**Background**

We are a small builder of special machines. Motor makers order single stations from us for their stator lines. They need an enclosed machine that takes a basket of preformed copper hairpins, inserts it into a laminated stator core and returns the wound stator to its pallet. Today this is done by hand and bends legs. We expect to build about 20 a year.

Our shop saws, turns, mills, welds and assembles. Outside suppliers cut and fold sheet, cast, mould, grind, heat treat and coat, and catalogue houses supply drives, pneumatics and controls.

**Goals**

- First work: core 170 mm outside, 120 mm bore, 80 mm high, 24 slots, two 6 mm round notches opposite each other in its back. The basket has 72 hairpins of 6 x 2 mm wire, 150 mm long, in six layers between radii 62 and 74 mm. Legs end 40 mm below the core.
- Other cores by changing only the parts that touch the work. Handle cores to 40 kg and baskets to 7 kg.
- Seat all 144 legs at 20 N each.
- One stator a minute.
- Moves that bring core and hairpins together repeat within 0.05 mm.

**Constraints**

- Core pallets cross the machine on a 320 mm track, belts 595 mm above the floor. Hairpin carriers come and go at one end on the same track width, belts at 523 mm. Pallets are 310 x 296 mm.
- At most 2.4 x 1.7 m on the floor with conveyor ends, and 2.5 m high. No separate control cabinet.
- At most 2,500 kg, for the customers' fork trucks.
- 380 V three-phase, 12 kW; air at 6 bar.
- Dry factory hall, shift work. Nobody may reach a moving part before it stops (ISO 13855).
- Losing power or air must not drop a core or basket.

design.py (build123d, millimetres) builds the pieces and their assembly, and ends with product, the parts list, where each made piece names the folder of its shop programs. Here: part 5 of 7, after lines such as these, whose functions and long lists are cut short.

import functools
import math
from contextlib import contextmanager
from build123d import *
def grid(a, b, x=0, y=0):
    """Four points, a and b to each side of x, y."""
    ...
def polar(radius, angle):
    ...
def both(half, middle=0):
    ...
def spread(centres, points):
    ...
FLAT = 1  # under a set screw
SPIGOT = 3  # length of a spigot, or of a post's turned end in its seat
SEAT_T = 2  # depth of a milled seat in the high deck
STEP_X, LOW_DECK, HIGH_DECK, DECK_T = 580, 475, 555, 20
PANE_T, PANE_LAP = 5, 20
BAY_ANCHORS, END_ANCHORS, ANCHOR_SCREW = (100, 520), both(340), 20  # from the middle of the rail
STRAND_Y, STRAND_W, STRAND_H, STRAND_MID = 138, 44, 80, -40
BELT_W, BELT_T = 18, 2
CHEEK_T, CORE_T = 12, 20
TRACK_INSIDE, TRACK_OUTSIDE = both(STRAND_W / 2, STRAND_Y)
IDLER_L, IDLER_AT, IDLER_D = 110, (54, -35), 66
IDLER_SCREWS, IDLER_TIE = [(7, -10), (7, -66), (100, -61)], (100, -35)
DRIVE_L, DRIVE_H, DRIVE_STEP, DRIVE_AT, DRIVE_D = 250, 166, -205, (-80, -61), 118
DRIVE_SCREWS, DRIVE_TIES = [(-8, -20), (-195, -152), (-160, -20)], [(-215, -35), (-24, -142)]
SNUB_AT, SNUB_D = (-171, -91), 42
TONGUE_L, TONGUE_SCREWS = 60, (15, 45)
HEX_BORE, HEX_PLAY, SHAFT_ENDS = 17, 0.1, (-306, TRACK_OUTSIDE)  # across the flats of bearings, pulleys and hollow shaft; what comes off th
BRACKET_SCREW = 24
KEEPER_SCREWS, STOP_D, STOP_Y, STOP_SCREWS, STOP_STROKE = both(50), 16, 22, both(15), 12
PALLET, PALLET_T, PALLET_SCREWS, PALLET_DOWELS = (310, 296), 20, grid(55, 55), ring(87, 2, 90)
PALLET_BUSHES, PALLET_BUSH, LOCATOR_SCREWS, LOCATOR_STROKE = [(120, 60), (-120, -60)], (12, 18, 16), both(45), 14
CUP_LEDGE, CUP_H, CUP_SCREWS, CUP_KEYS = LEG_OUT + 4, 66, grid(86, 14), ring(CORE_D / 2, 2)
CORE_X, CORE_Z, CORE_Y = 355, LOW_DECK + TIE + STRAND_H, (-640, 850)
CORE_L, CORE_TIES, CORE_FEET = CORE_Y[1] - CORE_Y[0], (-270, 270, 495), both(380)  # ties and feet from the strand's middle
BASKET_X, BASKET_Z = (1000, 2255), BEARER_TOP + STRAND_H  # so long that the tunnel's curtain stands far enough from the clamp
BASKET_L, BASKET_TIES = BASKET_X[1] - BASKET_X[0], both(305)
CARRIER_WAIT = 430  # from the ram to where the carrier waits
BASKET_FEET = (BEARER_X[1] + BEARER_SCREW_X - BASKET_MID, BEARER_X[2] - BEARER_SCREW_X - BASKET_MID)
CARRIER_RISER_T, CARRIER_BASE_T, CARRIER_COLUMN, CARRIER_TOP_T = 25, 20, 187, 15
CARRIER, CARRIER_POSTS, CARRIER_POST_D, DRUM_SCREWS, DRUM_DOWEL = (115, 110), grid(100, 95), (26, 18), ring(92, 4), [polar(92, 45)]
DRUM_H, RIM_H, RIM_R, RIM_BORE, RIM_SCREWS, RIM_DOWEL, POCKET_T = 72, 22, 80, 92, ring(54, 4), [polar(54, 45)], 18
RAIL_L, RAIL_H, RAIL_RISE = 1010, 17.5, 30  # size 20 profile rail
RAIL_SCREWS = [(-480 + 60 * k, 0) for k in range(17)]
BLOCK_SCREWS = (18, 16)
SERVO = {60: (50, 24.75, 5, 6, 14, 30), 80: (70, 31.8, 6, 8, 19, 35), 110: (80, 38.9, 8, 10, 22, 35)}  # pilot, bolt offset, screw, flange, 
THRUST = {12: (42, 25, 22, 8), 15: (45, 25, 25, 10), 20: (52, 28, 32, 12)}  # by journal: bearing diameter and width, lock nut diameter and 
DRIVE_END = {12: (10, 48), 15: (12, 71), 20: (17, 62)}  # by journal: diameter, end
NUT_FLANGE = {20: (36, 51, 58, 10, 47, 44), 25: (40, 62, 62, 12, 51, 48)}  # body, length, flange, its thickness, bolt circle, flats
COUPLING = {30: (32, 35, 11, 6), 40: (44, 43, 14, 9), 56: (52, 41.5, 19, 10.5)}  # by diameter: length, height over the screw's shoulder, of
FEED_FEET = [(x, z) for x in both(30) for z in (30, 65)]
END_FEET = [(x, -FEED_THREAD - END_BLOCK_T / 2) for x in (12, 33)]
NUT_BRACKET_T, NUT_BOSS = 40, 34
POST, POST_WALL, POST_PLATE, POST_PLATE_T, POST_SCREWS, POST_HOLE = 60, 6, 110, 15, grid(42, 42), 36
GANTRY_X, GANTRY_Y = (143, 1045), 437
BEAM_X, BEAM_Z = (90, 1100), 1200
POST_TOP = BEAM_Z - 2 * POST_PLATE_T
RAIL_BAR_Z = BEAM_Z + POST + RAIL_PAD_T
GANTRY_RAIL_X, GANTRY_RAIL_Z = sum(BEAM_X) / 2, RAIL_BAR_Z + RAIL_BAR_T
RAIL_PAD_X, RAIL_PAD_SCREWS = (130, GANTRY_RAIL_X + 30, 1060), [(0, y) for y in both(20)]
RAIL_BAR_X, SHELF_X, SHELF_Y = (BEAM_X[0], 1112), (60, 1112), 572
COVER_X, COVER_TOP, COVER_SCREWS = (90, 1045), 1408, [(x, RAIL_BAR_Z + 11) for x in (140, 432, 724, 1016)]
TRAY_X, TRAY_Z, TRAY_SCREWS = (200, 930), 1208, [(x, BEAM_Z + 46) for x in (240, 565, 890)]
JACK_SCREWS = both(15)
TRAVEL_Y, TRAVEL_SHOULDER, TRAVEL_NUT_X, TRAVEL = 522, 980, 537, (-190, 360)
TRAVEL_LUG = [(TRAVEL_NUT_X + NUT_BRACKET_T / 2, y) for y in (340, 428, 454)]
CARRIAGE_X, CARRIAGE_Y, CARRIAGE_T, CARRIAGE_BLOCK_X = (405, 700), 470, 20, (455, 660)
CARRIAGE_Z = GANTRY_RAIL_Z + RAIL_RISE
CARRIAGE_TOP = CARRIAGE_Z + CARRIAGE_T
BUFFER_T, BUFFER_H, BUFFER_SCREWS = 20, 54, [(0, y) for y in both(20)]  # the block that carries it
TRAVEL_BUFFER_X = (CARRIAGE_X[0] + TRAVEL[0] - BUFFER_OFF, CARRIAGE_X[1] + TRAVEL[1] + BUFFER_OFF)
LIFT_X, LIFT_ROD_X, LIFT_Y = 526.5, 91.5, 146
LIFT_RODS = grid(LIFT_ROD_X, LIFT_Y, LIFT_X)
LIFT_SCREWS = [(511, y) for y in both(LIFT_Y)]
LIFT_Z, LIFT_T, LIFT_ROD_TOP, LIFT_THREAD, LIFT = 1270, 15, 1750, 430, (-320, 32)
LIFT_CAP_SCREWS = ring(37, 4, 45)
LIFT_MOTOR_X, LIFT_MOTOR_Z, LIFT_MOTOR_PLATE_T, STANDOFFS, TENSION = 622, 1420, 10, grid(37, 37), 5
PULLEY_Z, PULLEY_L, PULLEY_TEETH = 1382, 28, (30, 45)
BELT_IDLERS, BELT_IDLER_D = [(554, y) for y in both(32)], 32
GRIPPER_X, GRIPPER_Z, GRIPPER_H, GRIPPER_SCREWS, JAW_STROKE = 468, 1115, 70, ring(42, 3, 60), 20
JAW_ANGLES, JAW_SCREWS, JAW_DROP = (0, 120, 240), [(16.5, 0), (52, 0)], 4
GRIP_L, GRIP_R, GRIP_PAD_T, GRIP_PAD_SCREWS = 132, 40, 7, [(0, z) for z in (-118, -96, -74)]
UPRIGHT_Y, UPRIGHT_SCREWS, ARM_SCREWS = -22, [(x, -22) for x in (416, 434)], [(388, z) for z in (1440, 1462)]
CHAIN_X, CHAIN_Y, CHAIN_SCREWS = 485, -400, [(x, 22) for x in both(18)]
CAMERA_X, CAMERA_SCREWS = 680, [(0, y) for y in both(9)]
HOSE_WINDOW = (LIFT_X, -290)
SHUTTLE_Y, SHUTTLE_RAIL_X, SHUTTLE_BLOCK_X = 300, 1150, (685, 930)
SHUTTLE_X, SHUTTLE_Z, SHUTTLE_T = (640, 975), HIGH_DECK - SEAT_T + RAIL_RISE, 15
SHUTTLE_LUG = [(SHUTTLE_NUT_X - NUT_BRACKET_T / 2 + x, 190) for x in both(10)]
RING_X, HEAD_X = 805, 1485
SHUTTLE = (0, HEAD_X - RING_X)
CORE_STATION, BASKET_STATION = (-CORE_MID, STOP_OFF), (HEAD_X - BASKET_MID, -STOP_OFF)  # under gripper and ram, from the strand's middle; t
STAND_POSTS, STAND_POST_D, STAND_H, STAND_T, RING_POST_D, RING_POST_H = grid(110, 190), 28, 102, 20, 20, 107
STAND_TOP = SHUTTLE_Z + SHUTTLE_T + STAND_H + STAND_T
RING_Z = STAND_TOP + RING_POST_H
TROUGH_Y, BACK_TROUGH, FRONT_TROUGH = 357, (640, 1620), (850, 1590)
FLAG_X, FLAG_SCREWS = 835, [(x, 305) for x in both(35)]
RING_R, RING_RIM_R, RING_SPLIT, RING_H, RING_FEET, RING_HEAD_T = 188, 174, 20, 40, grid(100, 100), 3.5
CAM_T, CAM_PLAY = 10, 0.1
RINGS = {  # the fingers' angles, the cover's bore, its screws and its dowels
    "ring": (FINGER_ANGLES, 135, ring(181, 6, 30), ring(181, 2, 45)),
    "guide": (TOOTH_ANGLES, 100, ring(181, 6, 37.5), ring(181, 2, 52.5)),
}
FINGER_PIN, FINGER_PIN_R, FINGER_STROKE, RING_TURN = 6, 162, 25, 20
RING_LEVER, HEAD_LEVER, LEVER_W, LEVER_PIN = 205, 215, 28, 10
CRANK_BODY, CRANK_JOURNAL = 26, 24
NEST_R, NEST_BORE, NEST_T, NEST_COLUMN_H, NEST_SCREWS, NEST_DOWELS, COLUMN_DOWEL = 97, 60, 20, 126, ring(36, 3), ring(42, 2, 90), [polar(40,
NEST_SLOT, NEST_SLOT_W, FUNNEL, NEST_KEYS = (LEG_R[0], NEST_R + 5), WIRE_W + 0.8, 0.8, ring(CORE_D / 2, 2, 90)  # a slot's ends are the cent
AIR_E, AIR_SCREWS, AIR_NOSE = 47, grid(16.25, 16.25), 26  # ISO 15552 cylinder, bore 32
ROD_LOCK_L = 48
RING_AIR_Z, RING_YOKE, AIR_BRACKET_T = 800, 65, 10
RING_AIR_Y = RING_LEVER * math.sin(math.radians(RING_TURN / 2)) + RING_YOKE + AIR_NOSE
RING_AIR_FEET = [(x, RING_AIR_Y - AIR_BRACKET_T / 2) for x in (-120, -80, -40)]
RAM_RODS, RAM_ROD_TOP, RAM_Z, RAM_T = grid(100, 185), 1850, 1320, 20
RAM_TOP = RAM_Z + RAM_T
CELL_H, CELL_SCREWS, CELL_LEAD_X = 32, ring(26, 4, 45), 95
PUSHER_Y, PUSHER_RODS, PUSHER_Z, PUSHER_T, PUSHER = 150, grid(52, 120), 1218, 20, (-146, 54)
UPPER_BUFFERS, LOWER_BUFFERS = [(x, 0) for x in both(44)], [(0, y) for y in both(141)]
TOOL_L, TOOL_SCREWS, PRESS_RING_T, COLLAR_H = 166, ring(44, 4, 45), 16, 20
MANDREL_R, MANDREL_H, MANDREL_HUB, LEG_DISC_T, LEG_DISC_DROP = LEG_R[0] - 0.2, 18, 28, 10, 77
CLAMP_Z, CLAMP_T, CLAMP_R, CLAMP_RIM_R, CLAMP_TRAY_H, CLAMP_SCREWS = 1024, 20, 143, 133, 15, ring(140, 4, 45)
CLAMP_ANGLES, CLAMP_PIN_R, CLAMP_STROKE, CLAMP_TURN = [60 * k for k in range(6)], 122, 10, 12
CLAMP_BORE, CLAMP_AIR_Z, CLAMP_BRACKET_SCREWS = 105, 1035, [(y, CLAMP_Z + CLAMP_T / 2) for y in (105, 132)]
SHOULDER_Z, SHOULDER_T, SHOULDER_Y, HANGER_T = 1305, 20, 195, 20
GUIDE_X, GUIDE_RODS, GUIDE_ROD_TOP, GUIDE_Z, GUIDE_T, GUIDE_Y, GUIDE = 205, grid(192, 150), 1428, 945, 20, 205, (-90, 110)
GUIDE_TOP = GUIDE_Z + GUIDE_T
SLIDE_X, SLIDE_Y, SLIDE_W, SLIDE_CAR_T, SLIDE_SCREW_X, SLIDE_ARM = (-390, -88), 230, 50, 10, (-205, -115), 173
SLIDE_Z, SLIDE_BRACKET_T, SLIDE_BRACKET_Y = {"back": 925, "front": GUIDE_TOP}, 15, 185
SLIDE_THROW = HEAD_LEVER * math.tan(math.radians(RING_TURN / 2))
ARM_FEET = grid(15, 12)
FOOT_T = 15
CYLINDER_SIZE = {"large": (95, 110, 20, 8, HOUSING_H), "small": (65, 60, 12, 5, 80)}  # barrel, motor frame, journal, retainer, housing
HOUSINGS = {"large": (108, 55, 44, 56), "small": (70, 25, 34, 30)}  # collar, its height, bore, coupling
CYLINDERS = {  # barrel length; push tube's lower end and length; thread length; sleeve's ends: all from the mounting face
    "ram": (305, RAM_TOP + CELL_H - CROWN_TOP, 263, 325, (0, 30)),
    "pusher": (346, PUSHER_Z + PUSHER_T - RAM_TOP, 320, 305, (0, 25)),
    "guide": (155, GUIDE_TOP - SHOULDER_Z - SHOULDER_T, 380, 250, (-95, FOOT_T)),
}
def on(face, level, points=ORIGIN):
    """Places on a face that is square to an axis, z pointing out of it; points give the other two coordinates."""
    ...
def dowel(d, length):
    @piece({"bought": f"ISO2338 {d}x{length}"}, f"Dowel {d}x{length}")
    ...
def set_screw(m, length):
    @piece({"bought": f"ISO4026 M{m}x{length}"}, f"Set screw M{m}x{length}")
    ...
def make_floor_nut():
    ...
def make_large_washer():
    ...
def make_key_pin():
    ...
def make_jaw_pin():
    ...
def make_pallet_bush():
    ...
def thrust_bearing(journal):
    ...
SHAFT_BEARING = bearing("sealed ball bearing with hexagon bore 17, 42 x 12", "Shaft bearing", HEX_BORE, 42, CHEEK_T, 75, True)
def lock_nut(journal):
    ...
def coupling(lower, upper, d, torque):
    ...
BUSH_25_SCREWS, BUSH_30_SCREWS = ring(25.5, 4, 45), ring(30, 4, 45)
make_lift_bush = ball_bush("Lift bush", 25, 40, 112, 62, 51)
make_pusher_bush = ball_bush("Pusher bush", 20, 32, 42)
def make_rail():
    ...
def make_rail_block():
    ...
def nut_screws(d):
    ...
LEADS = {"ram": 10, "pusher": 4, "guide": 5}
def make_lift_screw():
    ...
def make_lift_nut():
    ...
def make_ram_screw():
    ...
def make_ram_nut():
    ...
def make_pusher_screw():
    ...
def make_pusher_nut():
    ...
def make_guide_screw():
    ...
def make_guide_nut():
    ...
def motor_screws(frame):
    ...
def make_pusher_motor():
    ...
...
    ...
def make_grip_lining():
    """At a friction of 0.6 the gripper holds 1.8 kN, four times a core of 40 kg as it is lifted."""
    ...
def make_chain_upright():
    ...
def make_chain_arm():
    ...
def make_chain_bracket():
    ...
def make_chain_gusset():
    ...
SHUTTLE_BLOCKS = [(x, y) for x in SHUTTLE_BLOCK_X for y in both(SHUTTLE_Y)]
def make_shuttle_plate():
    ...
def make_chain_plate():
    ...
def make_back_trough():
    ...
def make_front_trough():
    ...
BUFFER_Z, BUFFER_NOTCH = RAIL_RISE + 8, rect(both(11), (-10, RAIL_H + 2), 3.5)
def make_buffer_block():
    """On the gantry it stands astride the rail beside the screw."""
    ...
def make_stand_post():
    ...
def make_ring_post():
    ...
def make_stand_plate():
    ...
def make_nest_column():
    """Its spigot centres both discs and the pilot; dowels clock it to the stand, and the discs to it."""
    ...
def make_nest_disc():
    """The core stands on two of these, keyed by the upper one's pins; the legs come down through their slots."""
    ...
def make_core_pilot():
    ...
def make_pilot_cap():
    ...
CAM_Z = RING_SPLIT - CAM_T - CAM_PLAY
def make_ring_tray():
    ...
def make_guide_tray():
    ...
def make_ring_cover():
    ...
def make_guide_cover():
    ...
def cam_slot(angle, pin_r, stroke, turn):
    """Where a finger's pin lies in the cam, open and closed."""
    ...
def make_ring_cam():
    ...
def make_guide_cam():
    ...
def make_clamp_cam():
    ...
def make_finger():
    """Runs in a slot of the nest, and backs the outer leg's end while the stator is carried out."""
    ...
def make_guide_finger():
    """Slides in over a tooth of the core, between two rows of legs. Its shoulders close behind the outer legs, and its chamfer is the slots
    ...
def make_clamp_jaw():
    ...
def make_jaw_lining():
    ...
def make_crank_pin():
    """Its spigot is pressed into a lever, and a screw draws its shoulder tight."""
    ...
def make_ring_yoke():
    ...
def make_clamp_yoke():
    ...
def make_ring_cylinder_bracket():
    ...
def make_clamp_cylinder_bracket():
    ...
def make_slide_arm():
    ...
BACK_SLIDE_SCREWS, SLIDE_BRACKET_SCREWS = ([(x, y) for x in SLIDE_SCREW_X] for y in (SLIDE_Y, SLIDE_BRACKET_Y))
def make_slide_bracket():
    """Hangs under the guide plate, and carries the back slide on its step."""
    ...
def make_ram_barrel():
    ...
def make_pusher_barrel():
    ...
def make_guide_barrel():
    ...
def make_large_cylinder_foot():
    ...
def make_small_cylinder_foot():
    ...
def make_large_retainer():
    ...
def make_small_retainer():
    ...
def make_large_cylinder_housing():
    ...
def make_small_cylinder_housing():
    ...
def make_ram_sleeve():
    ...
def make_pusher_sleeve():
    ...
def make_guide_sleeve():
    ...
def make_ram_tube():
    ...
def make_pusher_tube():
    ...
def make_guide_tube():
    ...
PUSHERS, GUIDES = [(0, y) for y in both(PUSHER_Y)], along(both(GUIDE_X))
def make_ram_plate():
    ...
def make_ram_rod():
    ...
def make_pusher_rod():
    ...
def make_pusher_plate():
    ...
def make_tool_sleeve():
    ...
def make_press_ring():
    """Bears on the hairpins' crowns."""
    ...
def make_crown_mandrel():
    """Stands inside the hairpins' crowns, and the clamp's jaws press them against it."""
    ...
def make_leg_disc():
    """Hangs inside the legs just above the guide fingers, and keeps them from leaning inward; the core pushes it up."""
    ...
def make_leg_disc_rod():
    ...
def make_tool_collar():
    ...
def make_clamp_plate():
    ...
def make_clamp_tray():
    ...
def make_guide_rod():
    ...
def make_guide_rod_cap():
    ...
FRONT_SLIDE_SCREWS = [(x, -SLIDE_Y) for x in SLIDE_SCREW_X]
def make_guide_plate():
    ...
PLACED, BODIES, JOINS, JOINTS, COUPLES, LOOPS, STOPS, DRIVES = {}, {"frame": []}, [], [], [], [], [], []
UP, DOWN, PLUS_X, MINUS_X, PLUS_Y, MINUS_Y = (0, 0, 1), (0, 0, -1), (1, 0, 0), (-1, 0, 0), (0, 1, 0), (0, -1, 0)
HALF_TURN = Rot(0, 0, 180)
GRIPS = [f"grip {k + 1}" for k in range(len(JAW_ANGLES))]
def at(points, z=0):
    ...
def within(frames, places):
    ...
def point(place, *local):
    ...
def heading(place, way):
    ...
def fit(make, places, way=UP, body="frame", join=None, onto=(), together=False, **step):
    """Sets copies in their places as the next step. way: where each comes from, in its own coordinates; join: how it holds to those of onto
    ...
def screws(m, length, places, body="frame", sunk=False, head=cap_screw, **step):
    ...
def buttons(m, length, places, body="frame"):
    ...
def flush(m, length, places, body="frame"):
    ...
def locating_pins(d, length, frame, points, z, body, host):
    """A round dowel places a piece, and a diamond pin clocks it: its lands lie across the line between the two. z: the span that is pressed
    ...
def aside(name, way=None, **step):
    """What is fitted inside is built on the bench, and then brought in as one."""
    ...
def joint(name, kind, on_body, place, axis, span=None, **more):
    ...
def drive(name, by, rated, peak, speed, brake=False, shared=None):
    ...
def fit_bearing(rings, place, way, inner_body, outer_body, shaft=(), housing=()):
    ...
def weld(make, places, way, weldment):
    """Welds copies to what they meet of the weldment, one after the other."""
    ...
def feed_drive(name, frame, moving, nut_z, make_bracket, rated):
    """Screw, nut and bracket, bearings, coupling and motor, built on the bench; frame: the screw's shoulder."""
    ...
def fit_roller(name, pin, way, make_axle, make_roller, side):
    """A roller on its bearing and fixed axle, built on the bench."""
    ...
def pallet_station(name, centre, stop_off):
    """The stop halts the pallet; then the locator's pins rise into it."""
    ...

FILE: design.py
def conveyor(name, frame, length, make_strand, make_belt, ties, station, drive_pieces, make_end_tie):
    """Two strands on one drive shaft; frame: the middle of the idler end, on the belts."""
    make_outer, make_inner, make_wall = drive_pieces
    head, middle = frame * Pos(length, 0), frame * Pos((length + IDLER_L - DRIVE_L) / 2, 0)
    shaft, axle = f"{name} shaft", head * Pos(DRIVE_AT[0], 0, DRIVE_AT[1]) * Rot(-90, 0, 0)
    for side in (-1, 1):
        y, cheek, out, inward = side * STRAND_Y, side * CHEEK_Y, (0, side, 0), (0, -side, 0)
        face, inner_face = ("+y", "-y") if side > 0 else ("-y", "+y")
        strand_place = middle * Pos(0, y) * Rot(0, 0, 90 - 90 * side)
        idler, snub = (f"{name} {roll} {1 + (side > 0)}" for roll in ("idler", "snub roller"))
        with aside(f"{name} strand {1 + (side > 0)}", heading(frame, out)):
            fit(make_strand, strand_place)
            fit(make_idler_tongue, frame * Pos(0, y), MINUS_X)
            fit(make_drive_tongue, head * Pos(0, y), PLUS_X)
            half = (length - IDLER_L - DRIVE_L) / 2
            buttons(6, 25, within([strand_place], on("+y", STRAND_W / 2, [(end * (half - x), STRAND_MID) for x in TONGUE_SCREWS for end in (-1, 1)])))
            outer = fit(make_outer_idler_cheek, frame * Pos(0, y + cheek), out) + fit(make_outer, head * Pos(0, y + cheek), out)
            wheel = fit_roller(idler, frame * Pos(IDLER_AT[0], y, IDLER_AT[1]) * Rot(90 * side, 0, 0), heading(frame, inward), make_idler_axle, make_idler_pulley, side)
            roll = fit_roller(snub, head * Pos(SNUB_AT[0], y, SNUB_AT[1]) * Rot(90 * side, 0, 0), heading(frame, inward), make_snub_axle, make_snub_roller, side)
            fit_bearing(SHAFT_BEARING, axle * Pos(0, 0, y + cheek - CHEEK_T / 2), (0, 0, side), shaft, "frame", housing=outer)
            pulley = fit(make_drive_pulley, axle * Pos(0, 0, y), (0, 0, -side), shaft)
            fit(make_idler_wall, frame * Pos(0, y), inward)
            fit(make_wall, head * Pos(0, y), inward)
            belt = fit(make_belt, frame * Pos(0, y), in_place="threaded")
            fit(make_inner_idler_cheek, frame * Pos(0, y - cheek), inward)
            inner = fit(make_inner, head * Pos(0, y - cheek), inward)
            fit_bearing(SHAFT_BEARING, axle * Pos(0, 0, y - cheek - CHEEK_T / 2), (0, 0, -side), shaft, "frame", housing=inner)
            buttons(5, 40, within([frame], on(inner_face, side * TRACK_INSIDE, IDLER_SCREWS)) + within([head], on(inner_face, side * TRACK_INSIDE, DRIVE_SCREWS)))
            screws(5, 60, within([frame], on("-x", 0, [(u, IDLER_AT[1]) for u in both(CHEEK_Y, y)])))  # take-up
        tie_screws = within([middle], on(face, side * TRACK_OUTSIDE, [(x, STRAND_MID) for x in ties])) + within([frame], on(face, side * TRACK_OUTSIDE, [IDLER_TIE])) + within([head], on(face, side * TRACK_OUTSIDE, DRIVE_TIES))
        if side < 0:
            fit(make_track_tie, [middle * Pos(x, 0, STRAND_MID) for x in ties] + [frame * Pos(IDLER_TIE[0], 0, IDLER_TIE[1])], PLUS_Y)
            fit(make_end_tie, [head * Pos(x, 0, z) for x, z in DRIVE_TIES], PLUS_Y)
            fit(make_drive_shaft, axle, UP, shaft)
            with aside(f"{name} sleeve", heading(axle, UP)):
                tube = fit(make_shaft_sleeve, axle, UP, shaft)
                fit(make_sleeve_collar, [axle * turn * Pos(0, 0, TRACK_INSIDE - 10) for turn in (Pos(), Rot(180, 0, 0))], UP, shaft, "press", tube)
        buttons(8, 60, tie_screws)
        COUPLES.append({"follows": idler, "drive": shaft, "between": wheel + pulley, "belt": belt[0]})
        COUPLES.append({"follows": snub, "drive": shaft, "between": roll + pulley, "belt": belt[0], "crossed": True})
    flange = head * Pos(DRIVE_AT[0], -TRACK_OUTSIDE, DRIVE_AT[1])
    motor = fit(make_worm_motor, flange, MINUS_Y) + fit(make_worm_output, flange, body=shaft, together=True)
    screws(6, 20, within([flange], on("-y", -8, grid(34, 34))))
    caps = within([axle], on("-z", SHAFT_ENDS[0]) + on("+z", SHAFT_ENDS[1]))
    fit(make_shaft_cap, caps, body=shaft)
    buttons(6, 16, [cap * Pos(0, 0, 3) for cap in caps], shaft)
    pallet_station(name.split()[0], middle * Pos(station[0], 0), station[1])
    joint(shaft, "hinge", "frame", axle, UP)
    return motor, pulley, belt


def track_keepers(frame, length):
    keepers = [frame * Pos((length + IDLER_L - DRIVE_L) / 2, 0) * turn * Pos(0, TRACK_OUTSIDE) for turn in (Pos(), HALF_TURN)]
    fit(make_pallet_keeper, keepers, PLUS_Y)
    screws(6, 16, within(keepers, on("+y", 12, [(x, STRAND_MID) for x in KEEPER_SCREWS])), sunk=True)


def track_brackets(frame, length, feet):
    brackets = [frame * Pos((length + IDLER_L - DRIVE_L) / 2 + x, 0, -STRAND_H) * turn * Pos(0, -TRACK_INSIDE) for x in feet for turn in (Pos(), HALF_TURN)]
    fit(make_track_bracket, brackets, DOWN)
    screws(6, 16, within(brackets, on("+y", 6, [(0, STRAND_H + STRAND_MID)])), onward=[0, 0, STRAND_H])
    return within(brackets, on("+z", 6, [(0, BRACKET_SCREW)]))


def fit_pallet(place, way, body):
    pallet = fit(make_pallet, place, way, body)
    fit(make_pallet_bush, within([place], at(PALLET_BUSHES)), DOWN, body, "press", pallet)
    return pallet


def pallet_drive(name, place, span, motor, pulley, belt, pallet):
    joint(name, "slide", "frame", place, PLUS_X, span, lifts_off=True)  # it only lies on the belts, and in a line it runs on to the next station
    COUPLES.append({"follows": f"{name} shaft", "drive": name, "ratio": round(180 / math.pi / (DRIVE_D / 2 + BELT_T), 4), "between": pulley + pallet, "belt": belt[0]})  # both belts carry it by friction, and slip under it at the stop
    drive(name, motor, 330, 460, 200)


def build_basket_conveyor():
    frame, body = Pos(BASKET_X[0], 0, BASKET_Z), "basket conveyor"
    with aside(body, UP):
        parts = conveyor(body, frame, BASKET_L, make_basket_strand, make_basket_belt, BASKET_TIES, BASKET_STATION, (make_pale_outer_cheek, make_pale_inner_cheek, make_pale_drive_wall), make_track_tie)
        track_keepers(frame, BASKET_L)
        brackets = [Pos(FLOOR_HOLES[0][0], 0, TUNNEL_FLOOR_Z) * turn * Pos(0, -TRACK_INSIDE) * Rot(0, 180, 0) for turn in (Pos(), HALF_TURN)]
        fit(make_corner_bracket, brackets, PLUS_Y)
        screws(5, 16, within(brackets, on("+y", 5, [(0, ANCHOR_SCREW)])), travel=55, onward=[0, 0, STRAND_H])
        fit(make_tunnel_floor, Pos(0, 0, TUNNEL_FLOOR_Z))
        buttons(5, 20, on("+z", TUNNEL_FLOOR_Z + PANE_T, FLOOR_HOLES))
        fit(make_floor_nut, within(brackets, on("+z", 5, [(0, ANCHOR_SCREW)])), travel=35, onward=[80, 0, 0])
        feet = track_brackets(frame, BASKET_L, BASKET_FEET)
    screws(6, 16, feet, travel=120)
    place = Pos(HEAD_X, 0, BASKET_Z)
    base = place * Pos(0, 0, PALLET_T + CARRIER_RISER_T)
    floor = base * Pos(0, 0, CARRIER_BASE_T)
    top = floor * Pos(0, 0, CARRIER_COLUMN)
    with aside("carrier", PLUS_X):
        fit(make_carrier_base, base, body=body)
        fit(make_carrier_post, within([floor], at(CARRIER_POSTS)), body=body)
        screws(8, 25, within([base], on("-z", 0, CARRIER_POSTS)), body, True)
        fit(make_carrier_riser, place * Pos(0, 0, PALLET_T), DOWN, body)
        pallet = fit_pallet(place, DOWN, body)
        fit(dowel(8, 60), within([place], at(PALLET_DOWELS, 2)), DOWN, body, "press", pallet)
        fit(make_carrier_ring, floor, body=body)
        flush(6, 75, within([floor], on("+z", 15, PALLET_SCREWS)), body)
        fit(make_carrier_column, floor, body=body)
        fit(set_screw(6, 35), within([floor], on("+x", 90, [(0, 7.5)])), body=body)
        plate = fit(make_carrier_top, top, body=body)
        fit(dowel(6, 20), within([top], at(DRUM_DOWEL, 4)), UP, body, "press", plate)
        screws(8, 20, within([top], on("+z", CARRIER_TOP_T, CARRIER_POSTS)), body, True)
        drum = fit(make_basket_drum, top * Pos(0, 0, CARRIER_TOP_T), body=body)
        flush(5, 20, within([top], on("+z", CARRIER_TOP_T + 10, DRUM_SCREWS)), body)
        rim = top * Pos(0, 0, CARRIER_TOP_T + DRUM_H)
        fit(dowel(6, 20), within([rim], at(RIM_DOWEL, -10)), UP, body, "press", drum)
        fit(make_basket_rim, rim, body=body)
        flush(5, 30, within([rim], on("+z", RIM_H, RIM_SCREWS)), body)
    pallet_drive(body, place, (-300, CARRIER_WAIT), *parts, pallet)


def build_core_conveyor():
    frame, body = Pos(CORE_X, CORE_Y[0], CORE_Z) * Rot(0, 0, 90), "core conveyor"
    place = Pos(CORE_X, 0, CORE_Z) * Rot(0, 0, 90)
    with aside(body, PLUS_Y):
        parts = conveyor(body, frame, CORE_L, make_core_strand, make_core_belt, CORE_TIES, CORE_STATION, (make_outer_drive_cheek, make_inner_drive_cheek, make_drive_wall), make_black_track_tie)
        track_keepers(frame, CORE_L)
        feet = track_brackets(frame, CORE_L, CORE_FEET)
    for foot in feet:
        screws(6, 16, [foot], travel=120)
    with aside("core pallet", MINUS_Y):
        pallet = fit_pallet(place, UP, body)
        locating_pins(8, 40, place, PALLET_DOWELS, (2, PALLET_T), body, pallet)
        cup = fit(make_core_cup, place * Pos(0, 0, PALLET_T), body=body)
        screws(6, 50, within([place], on("+z", PALLET_T + CUP_LEDGE, CUP_SCREWS)), body, True)
        fit(make_key_pin, within([place], at(CUP_KEYS, PALLET_T + CUP_LEDGE)), UP, body, "press", cup)
    pallet_drive(body, place, (-480, 690), *parts, pallet)


def rails(x, y, z, block_x, body):
    """The blocks are pushed along for the screws that they cover."""
    for side in both(y):
        fit(make_rail, Pos(x, side, z))
        blocks = fit(make_rail_block, at([(bx, side) for bx in block_x], z), body=body, together=True)
        holes = spread([(x, side)], RAIL_SCREWS)
        covered = [p for p in holes if any(abs(p[0] - bx) < 45 for bx in block_x)]
        screws(5, 20, on("+z", z + RAIL_H - 8.5, [p for p in holes if p not in covered]))
        screws(5, 20, on("+z", z + RAIL_H - 8.5, covered), aside={name: [100, 0, 0] for name in blocks})


def end_buffers(points, z, middle):
    """Blocks whose buffers face the middle of an axis along x."""
    blocks = [Pos(x, y, z) * Rot(0, 0, 180 * (x > middle)) for x, y in points]
    fit(make_buffer_block, blocks)
    screws(6, 60, within(blocks, on("+z", BUFFER_H, BUFFER_SCREWS)), sunk=True)
    fit(make_end_buffer, within(blocks, on("+x", BUFFER_T / 2, [(0, BUFFER_Z)])))


def sliders(name, host, frame, make, make_pin, angles, pin_r, stroke, turn, way=UP, make_lining=None):
    """Fingers or jaws, each with its pin in a slot of the cam; frame: their underside."""
    for k, angle in enumerate(angles):
        body, place = f"{name} finger {k + 1}", frame * Rot(0, 0, angle)
        finger = fit(make, place, way, body)
        if make_lining:
            fit(make_lining, place, way, body, "glue", finger)
        fit(make_pin, place * Pos(pin_r, 0, -CAM_T), way, body, "press", finger)
        joint(body, "slide", host, place * Pos(pin_r, 0), MINUS_X, (0, stroke))
        start, end = cam_slot(angle, pin_r, stroke, turn)
        LOOPS.append({"between": [name, body], "at": point(frame, *start, -CAM_T / 2), "axis": UP, "type": "slot", "along": heading(frame, (Vector(end) - Vector(start)).normalized())})
    joint(name, "hinge", host, frame, UP, (0, turn))


def finger_ring(kind, host, frame, make_slider, make_cover):
    """Fingers and cover, on a tray that holds its cam and the cover's pins."""
    angles, _, cover_screws, _ = RINGS[kind]
    sliders(f"{kind} cam", host, frame * Pos(0, 0, RING_SPLIT), make_slider, dowel(FINGER_PIN, 20), angles, FINGER_PIN_R, FINGER_STROKE, RING_TURN)
    fit(make_cover, frame * Pos(0, 0, RING_SPLIT), body=host)
    flush(5, 30, within([frame], on("+z", RING_H, cover_screws)), host)


def lever_pin(name, body, frame, lever, turn, side):
    """Closes the loop between a cam's lever and the body whose pin works it."""
    arm = frame * Rot(0, 0, side - turn / 2)
    LOOPS.append({"between": [name, body], "at": point(arm, lever / math.cos(math.radians(turn / 2)), 0, CAM_T / 2), "axis": UP, "type": "slot", "along": heading(arm, PLUS_X)})


def air_cylinder(name, host, front, pieces, stroke, lock=0):
    """Cylinder and yoke on a bracket; front: the cylinder's mounting face, its y upward; lock: the length of its rod lock."""
    body = f"{name} piston"
    unit = fit(pieces[0], front, DOWN, host) + fit(pieces[1], front, body=body, together=True)
    if lock:
        fit(make_rod_lock, front * Pos(0, 0, AIR_BRACKET_T), body=host, travel=2 * lock)
    screws(6, 70 if lock else 20, within([front], on("+z", AIR_BRACKET_T + lock, AIR_SCREWS)), host)
    fit(pieces[2], front * Pos(0, 0, AIR_NOSE + lock), UP, body)
    joint(body, "slide", host, front, UP, (0, stroke))
    return unit


def crank_pin(body, lever, place):
    """Hangs under a lever; place: on the lever's underside."""
    fit(make_crank_pin, place, DOWN, body, "press", lever)
    fit(make_large_washer, place * Pos(0, 0, CAM_T), body=body)
    screws(6, 20, [place * Pos(0, 0, CAM_T + 1.6)], body)


def yoke_loop(name, frame, place):
    """The pin of a cam's lever runs in the piston's yoke."""
    LOOPS.append({"between": [f"{name} piston", name], "at": point(place), "axis": UP, "type": "slot", "along": heading(frame, PLUS_X)})

def build_shuttle():
    body, top = "shuttle", SHUTTLE_Z + SHUTTLE_T
    rails(SHUTTLE_RAIL_X, SHUTTLE_Y, HIGH_DECK - SEAT_T, SHUTTLE_BLOCK_X, body)
    fit(make_back_trough, Pos(0, TROUGH_Y, HIGH_DECK))
    fit(make_front_trough, Pos(0, -TROUGH_Y, HIGH_DECK))
    buttons(6, 16, on("+z", HIGH_DECK + 4, [(x, y) for y, row in TROUGH_SCREWS.items() for x in row]))
    end_buffers(BUFFER_PLACES, HIGH_DECK, RING_X)
    centre = Pos(RING_X, 0)
    with aside("shuttle plate", UP):
        fit(make_shuttle_plate, Pos(0, 0, SHUTTLE_Z), body=body)
        fit(make_stand_post, within([centre], at(STAND_POSTS, top)), body=body)
        screws(8, 20, within([centre], on("-z", SHUTTLE_Z, STAND_POSTS)), body, True)
    screws(5, 16, on("+z", top, spread(SHUTTLE_BLOCKS, grid(*BLOCK_SCREWS))), body, True)
    screws(8, 25, on("+z", top, SHUTTLE_LUG), body, True)
    flags = [Pos(FLAG_X, 0, top) * turn for turn in (Pos(), HALF_TURN)]
    fit(make_chain_plate, flags, body=body)
    screws(5, 16, within(flags, on("+z", 10, FLAG_SCREWS)), body, True)
    under, nest = STAND_TOP - STAND_T, STAND_TOP + NEST_COLUMN_H
    with aside("ring stand", UP):
        fit(make_stand_plate, centre * Pos(0, 0, under), body=body)
        fit(make_ring_post, within([centre], at(RING_FEET, STAND_TOP)), body=body)
        screws(6, 20, within([centre], on("-z", under, RING_FEET)), body, True)
        column = fit(make_nest_column, centre * Pos(0, 0, STAND_TOP), body=body)
        screws(8, 25, within([centre], on("-z", under, NEST_SCREWS)), body, True)
        fit(dowel(8, 25), within([centre], at(COLUMN_DOWEL, STAND_TOP - 13)), DOWN, body, "press", column)
        fit(dowel(6, 50), within([centre], at(NEST_DOWELS, nest - 11)), UP, body, "press", column)
        discs = [fit(make_nest_disc, centre * Pos(0, 0, nest + k * NEST_T), body=body) for k in range(2)]
        fit(make_key_pin, within([centre], at(NEST_KEYS, nest + 2 * NEST_T)), UP, body, "press", discs[1])
        fit(make_core_pilot, centre * Pos(0, 0, nest + 2 * NEST_T), body=body)
        fit(make_pilot_cap, centre * Pos(0, 0, nest + 2 * NEST_T + 5), body=body)
        screws(12, 30, [centre * Pos(0, 0, nest + 2 * NEST_T + 11)], body)
        fit(make_ring_cylinder_bracket, centre * Pos(0, RING_AIR_Y - AIR_BRACKET_T / 2, STAND_TOP), body=body)
        screws(5, 25, within([centre], on("-z", under, RING_AIR_FEET)), body, True)
        front = Plane((RING_X - RING_LEVER, RING_AIR_Y, RING_AIR_Z), x_dir=PLUS_X, z_dir=MINUS_Y).location
        unit = air_cylinder("ring cam", body, front, (make_ring_cylinder, make_ring_piston, make_ring_yoke), 80)
    screws(8, 25, within([centre], on("+z", STAND_TOP, STAND_POSTS)), body, True)
    frame = centre * Pos(0, 0, RING_Z) * HALF_TURN
    dish = fit(make_ring_tray, frame, body=body)
    buttons(6, 16, within([frame], on("+z", CAM_Z - RING_HEAD_T, RING_FEET)), body)
    crank = frame * Pos(*polar(RING_LEVER, -RING_TURN / 2), CAM_Z)
    with aside("ring cam", UP):
        crank_pin("ring cam", fit(make_ring_cam, frame * Pos(0, 0, CAM_Z), body="ring cam"), crank)
    locating_pins(6, 35, frame, RINGS["ring"][3], (2, RING_SPLIT), body, dish)
    finger_ring("ring", body, frame, make_finger, make_ring_cover)
    yoke_loop("ring cam", frame, crank * Pos(0, 0, -CRANK_BODY - CRANK_JOURNAL / 2))
    drive("ring cam", unit, 60, 85, 20)
    joint(body, "slide", "frame", centre * Pos(0, 0, SHUTTLE_Z), PLUS_X, SHUTTLE, after={"basket conveyor": CARRIER_WAIT})


def build_gantry_frame():
    for feet, deck, make_post in zip(GANTRY_FEET, (LOW_DECK, HIGH_DECK), (make_long_gantry_post, make_short_gantry_post)):
        for x, y in feet:
            place, parts = Pos(x, y) * Rot(0, 0, 180 * (y > 0)), []
            with aside(f"gantry post at {x}, {y}", UP):
                weld(make_post_plate, place * Pos(0, 0, deck), UP, parts)
                weld(make_post, place, UP, parts)
                weld(make_post_plate, place * Pos(0, 0, POST_TOP), UP, parts)
            screws(10, 30, within([place], on("+z", deck + POST_PLATE_T, POST_SCREWS)))
            fit(make_grommet, within([place], on("-y", -POST / 2, post_holes(deck))), join="press", onto=parts[1:2])
    corners_at = [Pos(x, y) * Rot(0, 0, 180 * (y > 0)) for feet in GANTRY_FEET for x, y in feet]
    sides, parts = both(GANTRY_Y), []
    with aside("gantry frame", UP):
        weld(make_gantry_beam, Pos(0, sides[0], BEAM_Z + POST / 2), UP, parts)
        weld(make_gantry_tie, at(along(GANTRY_X), BEAM_Z + POST / 2), UP, parts)
        weld(make_gantry_beam, Pos(0, sides[1], BEAM_Z + POST / 2), UP, parts)
        beams = [parts[0], parts[-1]]
        fit(make_beam_cap, [Pos(x, y, BEAM_Z + POST / 2) for x in (BEAM_X[0], BEAM_X[1] - 3) for y in sides], join="weld", onto=beams)
        fit(make_beam_foot, [place * Pos(0, 0, BEAM_Z - POST_PLATE_T) for place in corners_at], DOWN, join="weld", onto=beams)
        fit(make_rail_pad, at([(x, y) for x in RAIL_PAD_X for y in sides], BEAM_Z + POST), join="weld", onto=beams)
    screws(10, 30, within(corners_at, on("-z", POST_TOP, POST_SCREWS)))
    blocks = [place * Pos(0, -POST_PLATE / 2, BEAM_Z - POST_PLATE_T / 2) for place in corners_at[1::2]]
    jacks(blocks)
    fit(set_screw(8, 12), within(blocks, on("-y", -12, [(0, -15)])))
    fit(make_cable_tray, Pos(), MINUS_Y)
    buttons(5, 10, on("-y", -GANTRY_Y - POST / 2 - 2, TRAY_SCREWS))
    fit(make_rail_bar, Pos(0, sides[0], RAIL_BAR_Z))
    fit(make_drive_shelf, Pos(0, sides[1], RAIL_BAR_Z))
    screws(8, 25, on("+z", GANTRY_RAIL_Z, spread([(0, y) for y in sides], RAIL_BAR_SCREWS)), sunk=True)
    rails(GANTRY_RAIL_X, GANTRY_Y, GANTRY_RAIL_Z, CARRIAGE_BLOCK_X, "travel")
    end_buffers([(x, GANTRY_Y) for x in TRAVEL_BUFFER_X], GANTRY_RAIL_Z, LIFT_X)


def jacks(places):
    fit(make_jack_block, places, MINUS_Y)
    screws(5, 16, within(places, on("-y", -12, along(JACK_SCREWS))), sunk=True)


def build_carriage():
    body, top, width = "travel", CARRIAGE_TOP, THRUST[15][1]
    with aside("carriage", UP):
        plate = fit(make_carriage_plate, Pos(0, 0, CARRIAGE_Z), body=body)
        fit(make_grommet, Pos(*HOSE_WINDOW, top), UP, body, "press", plate)
        fit(make_lift_bush, at(LIFT_RODS, CARRIAGE_Z), DOWN, body)
        screws(5, 16, on("-z", CARRIAGE_Z - 8, spread(LIFT_RODS, BUSH_25_SCREWS)), body, True)
        fit(make_camera, Pos(CAMERA_X, 0, CARRIAGE_Z), DOWN, body)
        screws(4, 20, on("+z", top, spread([(CAMERA_X, 0)], CAMERA_SCREWS)), body, True)
        spindles = []
        with aside("lift", DOWN):
            fit(make_lift_plate, Pos(0, 0, LIFT_Z), body="lift")
            fit(make_lift_rod, at(LIFT_RODS, LIFT_Z + LIFT_T), body="lift")
            screws(8, 30, on("-z", LIFT_Z, LIFT_RODS), "lift")
            for k, (x, y) in enumerate(LIFT_SCREWS):
                spindles.append(fit(make_lift_screw, Pos(x, y, top), DOWN, f"lift screw {k + 1}") + fit(make_lift_nut, Pos(x, y, LIFT_Z), body="lift", together=True))
            screws(6, 25, on("-z", LIFT_Z - NUT_FLANGE[20][3], spread(LIFT_SCREWS, nut_screws(20))), "lift")
            build_gripper()
        wheels = []
        for k, ((x, y), spindle) in enumerate(zip(LIFT_SCREWS, spindles)):
            rotor, place = f"lift screw {k + 1}", Pos(x, y, top)
            fit_bearing(thrust_bearing(15), place, UP, rotor, body)
            fit(lock_nut(15), place * Pos(0, 0, width), body=rotor)
            fit(make_lift_bearing_cap, place, body=body)
            screws(5, 20, within([place], on("+z", 14, LIFT_CAP_SCREWS)), body, True)
            wheels += fit(make_screw_pulley, Pos(x, y, PULLEY_Z), body=rotor)
            fit(set_screw(5, 10), within([Pos(x, y, PULLEY_Z)], on("+x", 16 - FLAT, [(0, 4)])), body=rotor)
            joint(rotor, "hinge", body, place, UP)
            COUPLES.append({"follows": rotor, "drive": "lift", "ratio": -36, "between": spindle, "unit": True})  # the belt turns both screws, and they move the lift
        idlers = {}
        for k, place in enumerate(at(BELT_IDLERS, top)):
            name = f"belt idler {k + 1}"
            fit(make_belt_idler_post, place, body=body)
            idlers[name] = fit(make_belt_idler, place, body=name, together=True)
            joint(name, "hinge", body, place, UP)
        seat_place = Pos(LIFT_MOTOR_X, 0, LIFT_MOTOR_Z + LIFT_MOTOR_PLATE_T)
        fit(make_motor_standoff, at(spread([(LIFT_MOTOR_X, 0)], STANDOFFS), top), body=body)
        with aside("lift motor", UP):
            fit(make_lift_motor_plate, Pos(LIFT_MOTOR_X, 0, LIFT_MOTOR_Z), body=body)
            motor = fit(make_geared_motor, seat_place * Rot(0, 0, -90), body=body) + fit(make_geared_output, seat_place, body="lift motor", together=True)
            screws(5, 16, within([seat_place], on("+z", SERVO[60][3], motor_screws(60))), body)
            pulley = Pos(LIFT_MOTOR_X, 0, PULLEY_Z + PULLEY_L + 8) * Rot(180, 0, 0)
            wheel = fit(make_motor_pulley, pulley, UP, "lift motor")
            fit(set_screw(5, 10), within([pulley], on("+x", 17 - FLAT, [(0, 4)])), body="lift motor")
        screws(5, 100, within([seat_place], at(STANDOFFS)), body)
        belt = fit(make_lift_belt, Pos(0, 0, PULLEY_Z), body=body, in_place="wound")
        fit(make_tie_bar, at([(LIFT_X, y) for y in both(LIFT_Y)], LIFT_ROD_TOP), body="lift")
        buttons(8, 25, on("+z", LIFT_ROD_TOP + 10, LIFT_RODS), "lift")
        fit(make_chain_upright, Pos(), body=body)
        screws(5, 30, on("+z", top + 14, UPRIGHT_SCREWS), body)
        fit(make_chain_arm, Pos(), body=body)
        screws(5, 25, on("+y", UPRIGHT_Y + 6, ARM_SCREWS), body)
    screws(5, 20, on("+z", top, spread(CARRIAGE_BLOCKS, grid(*BLOCK_SCREWS))), body, True)
    chain = Pos(CHAIN_X, CHAIN_Y, top)
    with aside("chain bracket", UP):
        bracket = fit(make_chain_bracket, chain, body=body)
        fit(make_chain_gusset, [chain * Pos(x, 0) for x in both(33)], MINUS_Y, body, "weld", bracket)
    buttons(5, 12, within([chain], on("+z", 2, CHAIN_SCREWS)), body)
    frame = Plane((TRAVEL_SHOULDER, TRAVEL_Y, TRAVEL_Z), x_dir=PLUS_Y, z_dir=PLUS_X).location
    with aside("travel drive", UP):
        feed_drive(body, frame, body, TRAVEL_NUT_X - TRAVEL_SHOULDER, make_travel_nut_bracket, 500)
    screws(8, 25, within([Pos(0, GANTRY_Y)], on("-z", RAIL_BAR_Z, on_shelf(FEED_FEET + END_FEET))), sunk=True)
    screws(8, 35, on("+z", TRAVEL_Z + NUT_BOSS, TRAVEL_LUG), body, True)
    with aside("screw cover", PLUS_Y):
        cover = fit(make_screw_cover, Pos())
        fit(make_cover_end, Pos(COVER_X[0] + 1, 0), MINUS_X, join="weld", onto=cover)
    buttons(4, 10, on("+y", SHELF_Y + 2, COVER_SCREWS))
    joint(body, "slide", "frame", Pos(LIFT_X, 0, CARRIAGE_Z), PLUS_X, TRAVEL)
    joint("lift", "slide", body, Pos(LIFT_X, 0, LIFT_Z), UP, LIFT, after={"travel": CORE_X - GRIPPER_X})
    joint("lift motor", "hinge", body, seat_place, UP)
    COUPLES.append({"follows": "lift motor", "drive": "lift screw 1", "between": wheel + wheels[:1], "belt": belt[0]})
    COUPLES.extend({"follows": name, "drive": "lift screw 1", "between": idler + wheels[:1], "belt": belt[0], "crossed": True} for name, idler in idlers.items())
    drive("lift", motor, 1300, 3900, 250, True)


def build_gripper():
    centre = Pos(GRIPPER_X, 0, GRIPPER_Z)
    fit(make_gripper_spacer, centre * Pos(0, 0, GRIPPER_H), DOWN, "lift")
    chuck = fit(make_gripper, centre, DOWN, "lift")
    jaws = [fit(make_gripper_jaw, centre * Rot(0, 0, angle), body=body, together=True) for body, angle in zip(GRIPS, JAW_ANGLES)]
    screws(8, 110, on("+z", LIFT_Z + LIFT_T, spread([(GRIPPER_X, 0)], GRIPPER_SCREWS)), "lift", True)
    for body, angle, jaw in zip(GRIPS, JAW_ANGLES, jaws):
        place = centre * Rot(0, 0, angle) * Pos(0, 0, -JAW_DROP)
        fit(make_grip_finger, place, DOWN, body)
        screws(5, 20, within([place], on("-z", -12, JAW_SCREWS)), body)
        pad = fit(make_grip_pad, place, PLUS_X, body)
        fit(make_grip_lining, place, PLUS_X, body, "glue", pad)
        screws(4, 12, within([place], on("+x", GRIP_R + GRIP_PAD_T, GRIP_PAD_SCREWS)), body, True)
        joint(body, "slide", "lift", place, PLUS_X, (0, JAW_STROKE))
        drive(body, chuck + jaw, 1000, 1000, 40, True, GRIPS[0] if angle else None)  # one piston moves all three jaws, and the brake is its holding spring


CYLINDER_PIECES = {
    "ram": ("large", make_large_cylinder_foot, make_ram_sleeve, make_ram_barrel, make_ram_screw, make_ram_nut, make_ram_tube, make_large_retainer, make_large_cylinder_housing, make_ram_motor, make_ram_output),
    "pusher": ("small", make_small_cylinder_foot, make_pusher_sleeve, make_pusher_barrel, make_pusher_screw, make_pusher_nut, make_pusher_tube, make_small_retainer, make_small_cylinder_housing, make_pusher_motor, make_pusher_rotor),
    "guide": ("small", make_small_cylinder_foot, make_guide_sleeve, make_guide_barrel, make_guide_screw, make_guide_nut, make_guide_tube, make_small_retainer, make_small_cylinder_housing, make_geared_motor, make_geared_output),
}


def cylinder_barrel(kind, host, base, plate_t):
    """Foot, sleeve and barrel, screwed to their plate from below."""
    size, make_foot_plate, make_sleeve, make_barrel = CYLINDER_PIECES[kind][:4]
    frame = CYLINDER_SIZE[size][1]
    foot = fit(make_foot_plate, base, body=host)
    fit(make_sleeve, base, UP, host, "press", foot)
    fit(make_barrel, base * Pos(0, 0, FOOT_T), body=host)
    screws(SERVO[frame][2], 50 if size == "large" else 45, within([base], on("-z", -plate_t, motor_screws(frame))), host, True)


def cylinder_drive(kind, number, host, base):
    """Screw, nut, push tube and bearing go into the barrel as a cartridge; housing, coupling and motor close it."""
    size, _, _, _, make_screw, make_nut, make_tube, make_retainer, make_housing, make_motor, make_shaft = CYLINDER_PIECES[kind]
    _, frame, journal, retainer, height = CYLINDER_SIZE[size]
    length, start, tube = CYLINDERS[kind][:3]
    rotor, shoulder = f"{kind} screw {number}", base * Pos(0, 0, FOOT_T + length + retainer)
    with aside(rotor, UP):
        pair = fit(make_screw, shoulder, body=rotor) + fit(make_nut, base * Pos(0, 0, start + tube), body=kind, together=True)
        fit(make_tube, base * Pos(0, 0, start), DOWN, kind)
        fit(make_retainer, shoulder * Pos(0, 0, -retainer), body=host)
        fit_bearing(thrust_bearing(journal), shoulder, UP, rotor, host)
        fit(lock_nut(journal), shoulder * Pos(0, 0, THRUST[journal][1]), body=rotor)
    fit(make_housing, shoulder, body=host)
    across = HOUSINGS[size][3]
    make_hubs = coupling(DRIVE_END[journal][0], SERVO[frame][4], across, 60 if size == "large" else 12.5)
    hubs = fit(make_hubs, shoulder * Pos(0, 0, COUPLING[across][1]), body=rotor, join="clamp", onto=pair[:1])
    flange = shoulder * Pos(0, 0, height)
    motor = fit(make_motor, flange, body=host) + fit(make_shaft, flange, body=rotor, join="clamp", onto=hubs, together=True)
    screws(SERVO[frame][2], 140 if size == "large" else 100, within([flange], on("+z", SERVO[frame][3], motor_screws(frame))), host)
    joint(rotor, "hinge", host, shoulder, UP)
    COUPLES.append({"follows": rotor, "drive": kind, "ratio": -360 / LEADS[kind], "between": pair, "unit": True})
    return motor


HEAD = Pos(HEAD_X, 0)


def in_head(places):
    return within([HEAD], places)


PUSHER_BASES = in_head([Pos(0, y, RAM_TOP) * Rot(0, 0, 90) for _, y in PUSHERS])
GUIDE_BASES = in_head([Pos(x, 0, SHOULDER_Z + SHOULDER_T) for x, _ in GUIDES])


def build_ram():
    body = "ram"
    fit(make_ram_plate, HEAD * Pos(0, 0, RAM_Z), body=body)
    fit(make_load_cell, HEAD * Pos(0, 0, RAM_TOP), body=body)
    screws(8, 25, in_head(on("-z", RAM_Z, CELL_SCREWS)), body, True)
    fit(make_buffer, in_head(on("-z", RAM_Z, UPPER_BUFFERS)), body=body)
    fit(make_ram_rod, in_head(at(RAM_RODS, RAM_TOP)), body=body)
    screws(10, 30, in_head(on("-z", RAM_Z, RAM_RODS)), body, True)
    fit(make_pusher_rod, in_head(at(PUSHER_RODS, CLAMP_Z + CLAMP_T)), DOWN, body)
    screws(8, 25, in_head(on("+z", RAM_TOP, PUSHER_RODS)), body, True)
    for base in PUSHER_BASES:
        cylinder_barrel("pusher", body, base, RAM_T)
    top, tip = PUSHER_Z + PUSHER_T, PUSHER_Z - TOOL_L
    with aside("pusher", DOWN):
        plate = fit(make_pusher_plate, HEAD * Pos(0, 0, PUSHER_Z), body="pusher")
        fit(make_pusher_bush, in_head(at(PUSHER_RODS, PUSHER_Z)), UP, "pusher", "glue", plate)
        fit(make_tool_sleeve, HEAD * Pos(0, 0, tip), DOWN, "pusher")
        fit(make_tool_collar, HEAD * Pos(0, 0, top), body="pusher")
        screws(6, 45, in_head(on("+z", top + COLLAR_H, TOOL_SCREWS)), "pusher", True)
        fit(make_press_ring, HEAD * Pos(0, 0, tip - PRESS_RING_T), DOWN, "pusher")
        face = HEAD * Pos(0, 0, tip - PRESS_RING_T)
        with aside("mandrel", DOWN):
            mandrel = fit(make_crown_mandrel, face, body="pusher")
            fit(make_pusher_bush, face * Pos(0, 0, -MANDREL_H), DOWN, "pusher", "glue", mandrel)
            hung = face * Pos(0, 0, -MANDREL_H - LEG_DISC_DROP)
            fit(make_leg_disc_rod, hung * Pos(0, 0, -SPIGOT), DOWN, "leg disc")
            cap = fit(make_guide_rod_cap, face * Pos(0, 0, MANDREL_HUB), body="leg disc")
            buttons(8, 20, [face * Pos(0, 0, MANDREL_HUB + 4)], "leg disc")
        flush(6, 45, within([face], on("-z", -MANDREL_H, TOOL_SCREWS)), "pusher")
        disc = fit(make_leg_disc, hung, DOWN, "leg disc")
        flush(8, 25, within([hung], on("-z", -LEG_DISC_T)), "leg disc")
    joint("leg disc", "slide", "pusher", hung, UP, (0, LEG_DISC_DROP), holds_by="load")
    STOPS.extend([{"joint": "leg disc", "at": 0, "between": cap + mandrel}, {"joint": "leg disc", "at": LEG_DISC_DROP, "between": disc + mandrel}])


def build_clamp():
    body, name, frame = "ram", "basket clamp", HEAD * Pos(0, 0, CLAMP_Z) * Rot(0, 0, 90)
    with aside("clamp plate", DOWN):
        fit(make_clamp_plate, HEAD * Pos(0, 0, CLAMP_Z), body=body)
        fit(make_buffer, in_head(on("+z", CLAMP_Z + CLAMP_T, LOWER_BUFFERS)), body=body)
    screws(8, 25, in_head(on("-z", CLAMP_Z, PUSHER_RODS)), body, True)
    sliders(name, body, frame, make_clamp_jaw, make_jaw_pin, CLAMP_ANGLES, CLAMP_PIN_R, CLAMP_STROKE, CLAMP_TURN, DOWN, make_jaw_lining)
    cam_place = frame * Pos(0, 0, -CAM_T - CAM_PLAY)
    cam_copy = fit(make_clamp_cam, cam_place, DOWN, name)
    fit(make_clamp_tray, frame * Pos(0, 0, -CLAMP_TRAY_H), DOWN, body)
    flush(5, 30, in_head(on("-z", CLAMP_Z - CLAMP_TRAY_H, CLAMP_SCREWS)), body)
    front = HEAD * Plane((CLAMP_R + AIR_BRACKET_T, HEAD_LEVER, CLAMP_AIR_Z), x_dir=MINUS_Y, z_dir=MINUS_X).location
    with aside("clamp cylinder", PLUS_X):
        fit(make_clamp_cylinder_bracket, HEAD * Pos(CLAMP_R, 0), body=body)
        unit = air_cylinder(name, body, front, (make_clamp_cylinder, make_clamp_piston, make_clamp_yoke), 50, ROD_LOCK_L)
    screws(6, 20, in_head(on("+x", CLAMP_R + AIR_BRACKET_T, CLAMP_BRACKET_SCREWS)), body)
    crank = cam_place * Pos(*polar(HEAD_LEVER, -CLAMP_TURN / 2))
    fit(dowel(LEVER_PIN, 30), crank, UP, name, "press", cam_copy)
    yoke_loop(name, cam_place, crank * Pos(0, 0, 15))
    drive(name, unit, 70, 100, 24, True)  # the brake is the rod lock


def build_guide():
    body, name, frame = "guide", "guide cam", HEAD * Pos(0, 0, GUIDE_TOP) * Rot(0, 0, 90)
    fit(make_guide_plate, HEAD * Pos(0, 0, GUIDE_Z), body=body)
    dish = fit(make_guide_tray, frame, body=body)
    screws(6, 16, within([frame], on("+z", CAM_Z, RING_FEET)), body, True)
    fit(make_guide_cam, frame * Pos(0, 0, CAM_Z), body=name)
    fit(dowel(6, 50), within([frame], at(RINGS["guide"][3], -12)), UP, body, "press", dish)
    finger_ring("guide", body, frame, make_guide_finger, make_guide_cover)
    fit(make_guide_rod, in_head(at(GUIDE_RODS, GUIDE_TOP)), body=body)
    screws(8, 25, in_head(on("-z", GUIDE_Z, GUIDE_RODS)), body, True)
    under = SLIDE_Z["back"] - SLIDE_BRACKET_T
    fit(make_slide_bracket, HEAD, DOWN, body)
    screws(6, 45, in_head(on("-z", under, SLIDE_BRACKET_SCREWS)), body, True)
    units = {"back": (1, make_back_slide, make_back_slide_motor, make_back_slide_car), "front": (-1, make_front_slide, make_front_slide_motor, make_front_slide_car)}
    for key, (side, make_slide, make_motor, make_car) in units.items():
        car_body, place = f"{key} slide", HEAD * Pos(0, side * SLIDE_Y, SLIDE_Z[key])
        car = place * Pos(side * SLIDE_THROW - SLIDE_ARM, 0)
        unit = fit(make_slide, place, (0, side, 0), body)
        fit(make_motor, place, body=body, together=True)
        unit += fit(make_car, car, body=car_body, together=True)
        top = car * Pos(0, 0, SLIDE_W + SLIDE_CAR_T + 10)
        eye = top * Pos(SLIDE_ARM, side * (HEAD_LEVER - SLIDE_Y), -10)
        if side > 0:
            screws(6, 20, in_head(on("-z", under, BACK_SLIDE_SCREWS)), body, True)
            fit(dowel(LEVER_PIN, 20), eye * Pos(0, 0, -CAM_T), UP, car_body, "press", fit(make_slide_arm, top * Pos(0, 0, -10), body=car_body))
        else:
            screws(6, 25, in_head(on("-z", GUIDE_Z, FRONT_SLIDE_SCREWS)), body, True)
            with aside("front slide arm", UP):
                crank_pin(car_body, fit(make_slide_arm, top * Rot(180, 0, 0), body=car_body), eye)
        screws(5, 16, within([top], at(ARM_FEET)), car_body)
        joint(car_body, "slide", body, car, (-side, 0, 0), (0, 2 * SLIDE_THROW))
        lever_pin(name, car_body, frame * Pos(0, 0, CAM_Z), HEAD_LEVER, RING_TURN, 90 - 90 * side)
    drive(name, unit, 100, 300, 40)  # both slides drive the cam, in step; one is named
